We need a rotor for a small front-loading spin rinse dryer that goes to university and pilot-line cleanrooms. It holds one cassette of twenty-five 100 mm wafers while the machine rinses and dries them. We'll sell about 200 a year. Works cost should stay under $900, with no more than $3,000 of tooling up front. We're a small stainless fabrication shop with two welders, so keep it within what they can do.

The dryer is fixed. Its drive plate has a 35 mm spigot and four 1/4-20 screws on a 198 mm circle. The shaft points about 10 degrees up towards the door, and the drive parks at any angle we ask for. There's room for 280 mm diameter and 195 mm length. One person fits the rotor, so keep it under 5.5 kg. The cassette is PFA: 143 long, 112.5 high, 129 over its top flanges, 112.5 over the walls and 70 over the feet. Its open H-bar end goes in first; the other end is cut down to 100 above the feet between the flanges. Wafer centres sit 54.5 above the feet. Full, it weighs 540 g, with its centre of mass calculated at 59.5 above the feet. The wafers have a flat.

It rinses at 500 rpm and spins dry at 1,800, but the drive can reach 2,800. I want a factor of 2 on yield there, and balance grade G2.5 at 1,800 with a full cassette. The cassette must slide in by hand, be no more than 1.5 mm loose a side, and survive a 250 N shove inwards. Wafers must stay in their slots, seated ones must clear the rotor by 2 mm, and no metal may touch them. Everything sees DI water, nitrogen up to 80 °C and 30% peroxide wipes. Water mustn't lodge anywhere, and metal surfaces need Ra 0.4 µm or finer.

**Design reasoning**

**What speed does to the load**

I put z on the shaft, with x towards the cassette's open side. At 2,800 rpm the rotor turns at 293 rad/s. A 100 mm wafer weighs about 9.6 g, so each millimetre off the axis costs it 0.8 N. The rotor's own steel is the larger load: a 0.26 kg bar at 88 mm radius pulls outwards with about 1,940 N. The cassette walls add up to 300 N a side, and the wafers about 105 N in total towards the feet.

At 500 rpm gravity still competes with spin, so the wafers need both a seat and a stop.

**An open frame round the cassette**

| Layout | At the brief's limits | Verdict |
|---|---|---|
| Milled from one billet | A 254 x 177 blank weighs 72 kg, for a 4.6 kg rotor | Material alone takes much of the $900 |
| Casting | Needs a pattern, and a sound skin to polish | Tooling budget; outside our trade |
| Perforated drum | A 3 mm wall on 175 diameter, 40% open, weighs 1.3 kg and still needs guides | Blocks spray and drainage |
| Welded cage of disc, bars, rods and ring | Five rods weigh about 0.55 kg | Chosen: stock material and our own welders |

The disc bolts to the drive plate. Four guides take the cassette's corners, four side rods back its walls, one rod crosses its open side, and a ring ties the free ends together.

The disc is 254 x 6.35 mm and weighs 2.5 kg. Left at 9.5 mm it would add 1.25 kg and take the rotor to about 5.9 kg, over the limit.

**Keeping wafers in their pockets**

With the wafers centred on the axis, spin would not seat them. I set the foot guides' shoulders at x = -59.5, which puts the wafer centres 5 mm off the axis towards the feet and the calculated centre of mass on it. Each wafer then presses into its pocket with 4.1 N at 2,800 rpm, and spin beats gravity from about 425 rpm.

Below that speed something must close the open side. A swinging bar would need a pivot and a latch, which trap water and give the operator a step to forget. A fixed rod works because the cassette's end is cut down: the retainer passes between the flanges.

Its radius is the sensitive choice. Level with the flange shoulders, its face would stop a wafer's centre 4.5 mm past the axis, and spin would hold it there. I put the rod at 54 mm, so the sleeve's face is at 48.9. If a loose wafer meets it with its round edge, the wafer's centre stops 1.1 mm short of the axis, and spin returns it. Seated wafers clear the sleeve by 3.9 mm, or 2.4 mm with the cassette at the far end of its play.

**Guiding without a latch**

Each guide is a post with a thin fence, and the corner between them takes a cassette edge. Shoulders stand 114 mm apart, fences 130.6 at the flanges and 71.6 at the feet, and side rods 114.2. That leaves 0.75 to 0.86 mm a side.

The ring admits the flanges with 2.5 mm a side. Ramps 2.4 mm high on the fences gather 3.2 mm, which takes up that sideways error. Towards the feet the ring is open and only the shoulders' 4 mm chamfers lead in, so the operator must hold the cassette to that height. Two stop pins stand 6 mm proud, so water can leave beneath the cassette. It ends 16 mm below the ring, and the shaft's tilt holds it on the pins.

**Guides and rods under their own pull**

The flange guide's post is 19.05 x 12.7 mm with eight 12.7 mm holes for spray and drainage. Beside each hole two webs of 3.2 mm remain. With the ends taken as pinned, 1,940 N x 165 / 8 gives 40 N m at mid-length. With the cassette's share that is about 230 MPa, so I specify cold-drawn bar with at least 310 MPa yield.

The foot guides have four holes in an 11.1 mm post. The heavier foot pair balances the flange pair plus the retainer. Rods are 9.525 mm. Over its 165 mm span a side rod carries 513 N of its own pull and up to 150 N from the wall: 663 x 165 / 12 / 84.8 = 107 MPa if both ends are stiff, or 161 MPa if the bent head acts as a hinge.

**Closing the open end**

A round ring bore that cleared the flange corners would need about 173 mm, leaving the retainer, which ends at radius 90 for balance, only 3.5 mm of lap. I keep the bore at 164 mm and cut two corner reliefs. About 12.7 mm of ring remains outside each.

The rods bend outwards and lap under the ring. Their milled shoulders stand 0.15 mm inside the bore and centre it. The foot guides reach out with a tapered toe, because their posts alone would catch only 1 to 6 mm of the ring.

**Material and process at 200 a year**

Low-carbon 316L suits water, peroxide and welding. Aluminium would depend on a coating that the cassette rubs.

| Piece | Material | Process | What it asks of the shape |
|---|---|---|---|
| Base disc | 316L plate | Laser blank, turned, drilled | 0.8 mm left on drive face and bore until welded |
| Front ring | 316L plate | Laser blank with reliefs, turned | Rounded relief corners |
| Four guides | 316L cold-drawn flat bar | Sawn, milled, drilled | Flange guides in a stock section, 2.5 mm cutter radii in the notches |
| Four side rods, retainer | 316L bar | CNC bent, lap milled | One bend radius of 12.7 mm, a straight leg to grip |
| Two stop pins | 316L bar | Turned and parted | Chamfered ends |
| Retainer sleeve | PTFE tube | Cut and slit | Thin enough to snap on |

Inch bar for guides and rods, one bend radius and no special dies serve the cost aim. We buy in plate, bar, tube and filler wire; the screws belong to the dryer.

**Steel away from the wafers**

The retainer wears a slit PTFE sleeve with a 0.3 mm wall. Opening it over the rod strains it by roughly 1%, which is about the most that PTFE recovers from, so the fit needs a trial. It lies between the weld and the bend, slit outwards, so spin presses it on to the rod. It can be renewed by hand.

**Order of assembly**

1. Degrease everything and bolt the disc to the jig.
2. Seat and tack the pins, then stand the five rods in their sockets.
3. Clamp the guides to a cassette-shaped mandrel standing in the disc's bore.
4. Lay the ring on, tack everything, then weld opposite joints in turn. Fillets run all round, so no socket or lap holds water.
5. Remove the mandrel, blend the welds, and skim the drive face and bore to 35 H8.
6. Balance the cage without a cassette, using a shop sleeve; once the shoulders shift, a dummy must stand in for the cassette. Each ring dimple removes about 10 g mm; the three drawn are one rotor's pattern.
7. Plug the bore to keep its size, then polish, electropolish, rinse and snap on the sleeve.

**Check against the brief**

| Target | Verdict |
|---|---|
| 280 x 195 mm | Met: 254 x 176.7 |
| Under 5.5 kg | Met as drawn: 4.6 kg, without the middle ring |
| Spigot and screws | Met: 35 H8 bore, four 7.1 mm holes on 198. The screws lie under the ring's rim, so a ball-ended key leans past it |
| Slides in, at most 1.5 mm loose a side | Looseness met as drawn: 0.75 to 0.86; gauge after welding. Sliding in by hand is to be tested |
| Seated wafers clear by 2 mm | Met as drawn: 2.4 at the worst end of play. That leaves only 0.4 for weld distortion, so gauge each cage |
| Wafers stay in slots | Missed. With the cassette against the flange shoulders, seating starts at about 500 rpm, with no margin. A wafer whose flat meets the sleeve can stop 1.7 mm past the axis. Shoulders and retainer must move 3 mm towards the feet: seating then starts at about 370 rpm and that flat stops the wafer 1.3 mm short of the axis, or 0.9 if it is 35 mm long, the most a standard wafer has, but the cage must counterbalance 1,620 g mm of cassette and about 3,300 of its own moved guides. The counterweight's shape and place have to be worked out with the middle ring, and the seating then tested |
| No metal on wafers | Met if the drive parks with the retainer uppermost for loading, so that the wafers stay seated as they pass its bare bend. In place, the sleeve runs 15 mm past the last wafer |
| Factor 2 on yield at 2,800 rpm | Missed. Flange guides reach about 1.35 at mid-length, and side rods 1.1 to 1.6 on the 170 MPa of annealed steel. Near their lower welds, where heat may soften the bar, I estimate 1.05 at 2,800 and 2.5 at 1,800. A second ring at mid-length, welded to all guides and rods, must halve their spans and so quarter the bending; its section, its weight (0.9 kg is left), its way past the rods' bent heads and a notch for it in the sleeve have to be worked out. The front ring's 12.7 mm sections outside the reliefs have no sum yet; they need one with the middle ring in place. The drive can reach 2,800, so no release at any speed before a spin test there |
| G2.5 at 1,800, loaded | Missed over the play. About 68 g mm is allowed; 1.5 mm of cassette movement makes 810 g mm, or 29 N turning, and 70 N at 2,800. The dryer's bearings must accept that. Holding 68 g mm would leave 0.13 mm of play, too little to slide in by hand, so we ask the buyer: may G2.5 apply with the cassette in its nominal place? Weigh a real cassette first: 1 mm of error in its centre adds 540 g mm |
| 250 N shove | To be tested: steel stress is low, but one 5 mm pin alone would press the PFA at 20 MPa, and it yields near 15. The pins are therefore 8 mm, and their 7 mm faces bring that to 6.5 MPa |
| Water, 80 °C, peroxide | Resistance met: 316L and PTFE withstand all three, and PTFE serves to about 260 °C. The sleeve's grip after repeated heating to 80 °C isn't shown, so its trial must include that |
| No lodged water; Ra 0.4 µm | To be tested on a welded, polished cage, above all for water under the slit sleeve. The plugged bore keeps its turned finish, so the last skim must itself reach Ra 0.4 µm |
| $900 and $3,000 tooling | Not costed. Stock bar, laser blanks and one welding jig serve it, but material, bought-in work, shop hours and the jig must be priced before release, with the middle ring and counterweight included |

**Still to be drawn**

The model that follows has none of these yet:

- Middle ring: no rotor ships without it
- Shifted shoulders and retainer with their counterweight: needed before release too

Release also waits for the buyer's answer on balance.

design.py (build123d, millimetres) builds the pieces and their assembly, and ends with product, the parts list, where each made piece names the folder of its shop programs. Its other words: bodies: what moves as one, the first standing still; joins: how the copies of a body hold; flexible: thin and springy; order: each copy with the way it comes from, and how far; show: about six seconds of the product at work; stands: false if it is held, hung or bolted down; mounted: what a wall, door or bench holds; spins: how it spins; part_of: the larger machine; carries: the load of its use; yearly: how many are made in a year; spec: the ratings, loads, sizes and flows of such a product.

FILE: design.py
"""Spin rinse dryer rotor: a welded 316L cage for one cassette of 100 mm wafers, whose open side faces +x."""
from build123d import *


INCH = 25.4
EDGE = 0.5  # chamfer on turned edges, bolt holes and rod ends
WELD = 3  # leg of the fillets

# Load: a SEMI E1 type 100 mm PFA cassette, 143 long, 112.5 high at its flanges and 112.5 over its walls
# It goes in by its open H-bar end; between the flanges its other end is cut down to 100 above the feet at most, and passes under the retainer
# Its 25 wafers are centred 54.5 above the feet, 5 off the axis, so that from 430 rpm they press into their pockets
# Full, it weighs 540 g and has its centre of mass on the axis; the cage is balanced by itself, in the planes of disc and ring
OVER_FLANGES, OVER_FEET, PLAY = 129, 70, 0.8  # its widths, and the play on each side

# Base disc. Drive face: a 35 H8 bore for the dryer's spigot, and four clearance holes for 1/4-20 screws
DISC_D, DISC_T = 10 * INCH, INCH / 4
BORE_D = 35
SKIM = 0.8  # left on the underside and in the bore until the cage is welded
BOLT_CIRCLE, BOLT_HOLE, BOLTS = 198, 7.1, 4
SOCKET_DEPTH = 3  # blind sockets place the rods and pins for welding
ROD_SOCKET, PIN_SOCKET = 9.6, 8.1

# Front ring
SPAN = 165  # from disc to ring
RING_D, RING_BORE, RING_T = 204, 164, 5.3
RELIEF_Y, RELIEF_R = 67, 4  # two corners pass the cassette's flanges, and leave the guides' outer faces a full weld
DIMPLE_D, DIMPLE_DEPTH, DIMPLE_POINT = 5, 0.2, 1.5  # each trims 10 g mm of what the welds add
DIMPLE_RADIUS, DIMPLE_ANGLES = 93, (-12, -68, -87)  # one rotor's: the balancing machine gives each its own

# Guides: a drilled post and a thin fence, whose corner takes an edge of the cassette.
BAR_W = 1.25 * INCH
FLANGE_T, FOOT_T = INCH / 2, 7 / 16 * INCH  # with the retainer, the thicker pair balances the pair that has fewer holes
BAR_YIELD = 310  # MPa at least: cold-drawn bar, for the webs beside the middle holes at top speed; the welded ends count as annealed
FENCE_W = INCH / 2
FLANGE_FENCE_T, FOOT_FENCE_T = 3, 3.15  # matched for balance
POST_W = BAR_W - FENCE_W
DRAIN_GAP = 17  # between disc and fence
FLANGE_GAP = 5  # between a flange guide's fence and the ring
NOTCH_R = 2.5  # the cutter's corner in both gaps
TOE_L = 3 / 8 * INCH  # a foot guide's head reaches out under the ring, for a full seat and a closed weld
TOE_ROOT, TOE_TIP, TOE_R = 4.5, 2, 0.06 * INCH  # its taper and the radius at its root
LEAD_IN = 4  # chamfer at the mouth of the shoulder
RAMP_L, RAMP_H = 8, 2.4
HOLE_D, HOLE_EDGE, HOLE_PITCH = INCH / 2, 0.6, 20
FLANGE_HOLES, FOOT_HOLES = 8, 4
FLANGE_X, FLANGE_Y = 54.5, OVER_FLANGES / 2 + PLAY + FLANGE_FENCE_T  # shoulder and outer face of the guides at the cassette's top flanges
FOOT_X, FOOT_Y = -59.5, OVER_FEET / 2 + PLAY + FOOT_FENCE_T  # the same at its feet
RELIEF_X = FLANGE_X + LEAD_IN + WELD  # the ring leaves a ledge on the guide's head, where the bead carries the lead-in on
FLANGE_GUIDE = (FLANGE_T, FLANGE_FENCE_T, FLANGE_HOLES, FLANGE_GAP, 0)  # post, fence, holes, gap, toe
FOOT_GUIDE = (FOOT_T, FOOT_FENCE_T, FOOT_HOLES, 0, TOE_L)
FRONT_FLANGE, BACK_FLANGE = (*FLANGE_GUIDE, 1), (*FLANGE_GUIDE, -1)  # and hand
FRONT_FOOT, BACK_FOOT = (*FOOT_GUIDE, -1), (*FOOT_GUIDE, 1)

# Rods: bent radially outward, and lapped under the ring, which their shoulders centre.
ROD_D, BEND_R = 3 / 8 * INCH, INCH / 2
SIDE_RADIUS, SIDE_ANGLE = 63.5, 13  # the side rods back the cassette's walls
RETAINER_RADIUS = 54  # the retainer dips between the cassette's flanges, set in so far that spinning returns a wafer that meets it with its round edge, but not yet one that meets it with its flat
SIDE_TIP = 95.5  # radius at which a side rod ends
RETAINER_TIP = 90  # the retainer ends sooner, for balance in the ring's plane
LAP_T = INCH / 4  # what is left of a rod under the ring
LAP_RADIUS = RING_BORE / 2 - 0.15  # the shoulder's corners all but touch the bore
LAP_Z = SOCKET_DEPTH + SPAN
LEG_Z = LAP_Z - LAP_T + ROD_D / 2

# Retainer sleeve: PTFE tube, so that no wafer touches steel. It snaps on by a slit that faces outward, so spinning seats it.
SLEEVE_WALL = 0.3  # light wall, which springs back once the slit has passed the rod
SLEEVE_BORE, SLEEVE_SLIT = ROD_D - 0.1, 3 / 64 * INCH  # it grips the rod
SLEEVE_D = SLEEVE_BORE + 2 * SLEEVE_WALL
SLEEVE_L = 147  # from the weld to the bend, and not round it

# Stop pins hold the cassette's end off the disc. Either one can take a hand's full shove without denting the PFA.
PIN_D, PIN_PROUD, PIN_Y = 8, 6, 52
PIN_L = SOCKET_DEPTH + PIN_PROUD

BOLT_PLACES = PolarLocations(BOLT_CIRCLE / 2, BOLTS).locations
SIDE_PLACES = [Rot(Z=side + turn) * Pos(SIDE_RADIUS, 0) for side in (-90, 90) for turn in (-SIDE_ANGLE, SIDE_ANGLE)]
RETAINER_PLACE = Pos(RETAINER_RADIUS, 0)
PIN_PLACES = [Pos(0, -PIN_Y), Pos(0, PIN_Y)]
DIMPLE_PLACES = [Rot(Z=angle) * Pos(DIMPLE_RADIUS, 0, RING_T) for angle in DIMPLE_ANGLES]
STANDING = (Align.CENTER, Align.CENTER, Align.MIN)


def make_base_disc():
    with BuildPart() as disc:
        with BuildSketch():
            Circle(DISC_D / 2)
            Circle(BORE_D / 2, mode=Mode.SUBTRACT)
            with Locations(BOLT_PLACES):
                Circle(BOLT_HOLE / 2, mode=Mode.SUBTRACT)
        extrude(amount=DISC_T)
        chamfer(disc.edges().filter_by(GeomType.CIRCLE), EDGE)
        with BuildSketch(Plane.XY.offset(DISC_T)):
            with Locations(*SIDE_PLACES, RETAINER_PLACE):
                Circle(ROD_SOCKET / 2)
            with Locations(PIN_PLACES):
                Circle(PIN_SOCKET / 2)
        extrude(amount=-SOCKET_DEPTH, mode=Mode.SUBTRACT)
    return disc.part


def make_front_ring():
    with BuildPart() as ring:
        with BuildSketch():
            Circle(RING_D / 2)
            Circle(RING_BORE / 2, mode=Mode.SUBTRACT)
        extrude(amount=RING_T)
        chamfer(ring.edges().filter_by(GeomType.CIRCLE), EDGE)
        with BuildSketch():
            RectangleRounded(RELIEF_X, 2 * RELIEF_Y, RELIEF_R, align=(Align.MIN, Align.CENTER))
        extrude(amount=RING_T, mode=Mode.SUBTRACT)
        with Locations(DIMPLE_PLACES):
            Hole(DIMPLE_D / 2, DIMPLE_DEPTH)
        with Locations(DIMPLE_PLACES), Locations(Pos(Z=-DIMPLE_DEPTH) * Rot(X=180)):
            Cone(DIMPLE_D / 2, 0, DIMPLE_POINT, align=STANDING, mode=Mode.SUBTRACT)
    return ring.part


def guide(thickness, fence_t, holes, gap, toe, hand):
    """Lies on its outer face, from the disc along +x. The shoulder is at y = 0, the post on the side of hand."""
    fence_end = SPAN - gap
    with BuildPart() as bar:
        with BuildSketch() as outline:
            Rectangle(SPAN, POST_W, align=Align.MIN)
            with Locations((DRAIN_GAP, -FENCE_W)):
                Rectangle(fence_end - DRAIN_GAP, FENCE_W, align=Align.MIN)
            fillet([v for v in outline.vertices().group_by(Axis.Y)[1] if 0 < v.X < SPAN], NOTCH_R)
            if toe:
                with Locations((SPAN, POST_W)):
                    Polygon((0, 0), (0, toe), (-TOE_TIP, toe), (-TOE_ROOT, 0), align=None)
                fillet(outline.vertices().sort_by_distance((SPAN - TOE_ROOT, POST_W))[0], TOE_R)
        extrude(amount=thickness)
        with BuildSketch(Plane.XY.offset(fence_t)):  # rebate, flared at its mouth
            Polygon((0, 0), (0, -FENCE_W), (SPAN, -FENCE_W), (SPAN, LEAD_IN), (SPAN - LEAD_IN, 0), align=None)
        extrude(amount=thickness, mode=Mode.SUBTRACT)
        with BuildSketch(Plane.XZ):  # ramp
            with Locations((fence_end - RAMP_L, fence_t)):
                Polygon((0, 0), (1.5 * RAMP_L, -1.5 * RAMP_H), (1.5 * RAMP_L, 0), align=None)
        extrude(amount=FENCE_W, mode=Mode.SUBTRACT)
        with Locations((SPAN / 2, POST_W / 2, thickness)), GridLocations(HOLE_PITCH, 0, holes, 1):
            Hole(HOLE_D / 2)
        chamfer(bar.edges(Select.LAST).filter_by(GeomType.CIRCLE), HOLE_EDGE)
        if hand < 0:
            mirror(about=Plane.XZ, mode=Mode.REPLACE)
    return bar.part


def make_front_flange_guide():
    return guide(*FRONT_FLANGE)


def make_back_flange_guide():
    return guide(*BACK_FLANGE)


def make_front_foot_guide():
    return guide(*FRONT_FOOT)


def make_back_foot_guide():
    return guide(*BACK_FOOT)


def rod(radius, tip):
    """Stands on the origin with its leg along +x; radius and tip are how far it stands and ends from the rotor's axis."""
    with BuildPart() as bent:
        with BuildLine(Plane.XZ):
            FilletPolyline((0, 0), (0, LEG_Z), (tip - radius, LEG_Z), radius=BEND_R)
        with BuildSketch():
            Circle(ROD_D / 2)
        sweep()
        chamfer(bent.faces().filter_by(GeomType.PLANE).edges(), EDGE)
        with Locations((LAP_RADIUS - radius, 0, LAP_Z)):
            Box(tip - LAP_RADIUS, ROD_D, ROD_D, align=(Align.MIN, Align.CENTER, Align.MIN), mode=Mode.SUBTRACT)
    return bent.part


def make_side_rod():
    return rod(SIDE_RADIUS, SIDE_TIP)


def make_retainer_rod():
    return rod(RETAINER_RADIUS, RETAINER_TIP)


def make_retainer_sleeve():
    with BuildPart() as sleeve:
        with BuildSketch():
            Circle(SLEEVE_D / 2)
            Circle(SLEEVE_BORE / 2, mode=Mode.SUBTRACT)
            Rectangle(SLEEVE_D, SLEEVE_SLIT, align=(Align.MIN, Align.CENTER), mode=Mode.SUBTRACT)
        extrude(amount=SLEEVE_L)
    return sleeve.part


def make_stop_pin():
    with BuildPart() as pin:
        Cylinder(PIN_D / 2, PIN_L, align=STANDING)
        chamfer(pin.edges().filter_by(GeomType.CIRCLE), EDGE)
    return pin.part


def guide_place(x, y):
    """Upright on the disc, with the rebate toward the cassette."""
    return Plane((x, y, DISC_T), x_dir=(0, 0, 1), z_dir=(0, -y, 0)).location


if __name__ == "__main__":
    seated = Location((0, 0, DISC_T - SOCKET_DEPTH))
    side_rod, stop_pin = make_side_rod(), make_stop_pin()
    assembly = Compound(children=[
        Location((0, 0, 0)) * make_base_disc(),  # Base disc-1
        *[seated * place * stop_pin for place in PIN_PLACES],  # Stop pin
        *[seated * place * side_rod for place in SIDE_PLACES],  # Side rod
        seated * RETAINER_PLACE * make_retainer_rod(),  # Retainer rod-1
        guide_place(FLANGE_X, -FLANGE_Y) * make_front_flange_guide(),  # Front flange guide-1
        guide_place(FLANGE_X, FLANGE_Y) * make_back_flange_guide(),  # Back flange guide-1
        guide_place(FOOT_X, -FOOT_Y) * make_front_foot_guide(),  # Front foot guide-1
        guide_place(FOOT_X, FOOT_Y) * make_back_foot_guide(),  # Back foot guide-1
        Location((0, 0, DISC_T + SPAN)) * make_front_ring(),  # Front ring-1
        Location((0, 0, DISC_T + WELD)) * RETAINER_PLACE * make_retainer_sleeve(),  # Retainer sleeve-1
    ])

MATERIAL = "stainless steel 316L"  # annealed plate and cold-drawn bar under one name
SLEEVE_MATERIAL = "PTFE"
PINS = ["Stop pin-1", "Stop pin-2"]
RODS = ["Side rod-1", "Side rod-2", "Side rod-3", "Side rod-4", "Retainer rod-1"]
FOOT_GUIDES = ["Front foot guide-1", "Back foot guide-1"]
GUIDES = ["Front flange guide-1", "Back flange guide-1", *FOOT_GUIDES]
CAGE = ["Base disc-1", *PINS, *RODS, *GUIDES, "Front ring-1"]
COPIES = [*CAGE, "Retainer sleeve-1"]

product = {
    "name": "Spin rinse dryer rotor",
    "part_of": "spin rinse dryer",
    "yearly": 200,
    "stands": False, "mounted": ["Base disc-1"],  # bolted to the drive plate
    "pieces": {name: {"folder": name.lower().replace(" ", "_"), "material": MATERIAL, "finish": "polished stainless steel"}
               for name in (copy.rpartition("-")[0] for copy in CAGE)}  # the finish is an electropolish
              | {"Retainer sleeve": {"folder": "retainer_sleeve", "material": SLEEVE_MATERIAL, "finish": "#e8e2d8 plastic", "flexible": True}},
    "bodies": {"rotor": COPIES},
    # TIG fillets with ER316L (2 at pins, laps and toes), all round each seat and blended; the beads are left undrawn
    # Round a flange guide's outer corner the bead runs out to the ring's rim, and is dressed flush with it.
    "joins": [[copy, "Base disc-1", "weld"] for copy in PINS + RODS + GUIDES]
             + [[copy, "Front ring-1", "weld"] for copy in RODS + GUIDES]
             + [["Retainer sleeve-1", "Retainer rod-1", "snap"]],  # bead and bend hold it lengthwise
    "spins": {"axis": [0, 0, 1], "at": [0, 0, 0]},
    # A mandrel in the disc's bore places the guides and holds the ring true to it; all is tacked before any joint is welded out
    "order": [{"put": ["Base disc-1"]},
              *[{"put": copies, "from": [0, 0, 1], "travel": 30} for copies in (PINS, RODS, GUIDES, ["Front ring-1"])],
              {"put": ["Retainer sleeve-1"], "from": [-1, 0, 0], "travel": 30}],  # after the electropolish
    "show": [{"move": {"spin": 360}, "seconds": 2.5, "steady": True},
             {"move": {"spin": 1260}, "seconds": 2, "steady": True},
             {"move": {"spin": 1440}, "seconds": 1.5, "steady": True}],
    # At top speed: the cassette's walls, then its wafers, either in their pockets or on the retainer.
    # The cage's own outward pull, up to 2000 N a guide, is given only as rpm
    "carries": [{"on": [*RODS[:2], *GUIDES[::2]], "newtons": 300, "way": [0, -1, 0]},
                {"on": [*RODS[2:4], *GUIDES[1::2]], "newtons": 300, "way": [0, 1, 0]},
                {"on": FOOT_GUIDES, "newtons": 105, "way": [-1, 0, 0]},
                {"on": ["Retainer rod-1"], "newtons": 66, "way": [1, 0, 0]}],
    "spec": {
        "size": [DISC_D, DISC_D, DISC_T + SPAN + RING_T], "grams": 4600,
        "wafer": 100, "rpm": 2800, "range_c": [20, 80],
        "loads": [{"on": "Stop pin-1", "newtons": 250, "way": [0, 0, -1]},  # a hand's full force
                  {"on": "Front ring-1", "newtons": 250, "way": [0, 1, 0]}],
        "wetted": COPIES, "meets": ["DI water", "N2", "H2O2"],
        "mates": [["Base disc-1", f"PCD {BOLT_CIRCLE}"], ["Base disc-1", f"spigot bore {BORE_D}"],
                  ["Front ring-1", "cassette bay 100"]],  # the ring is only the bay's mouth: guides, rods and pins bear
    },
}
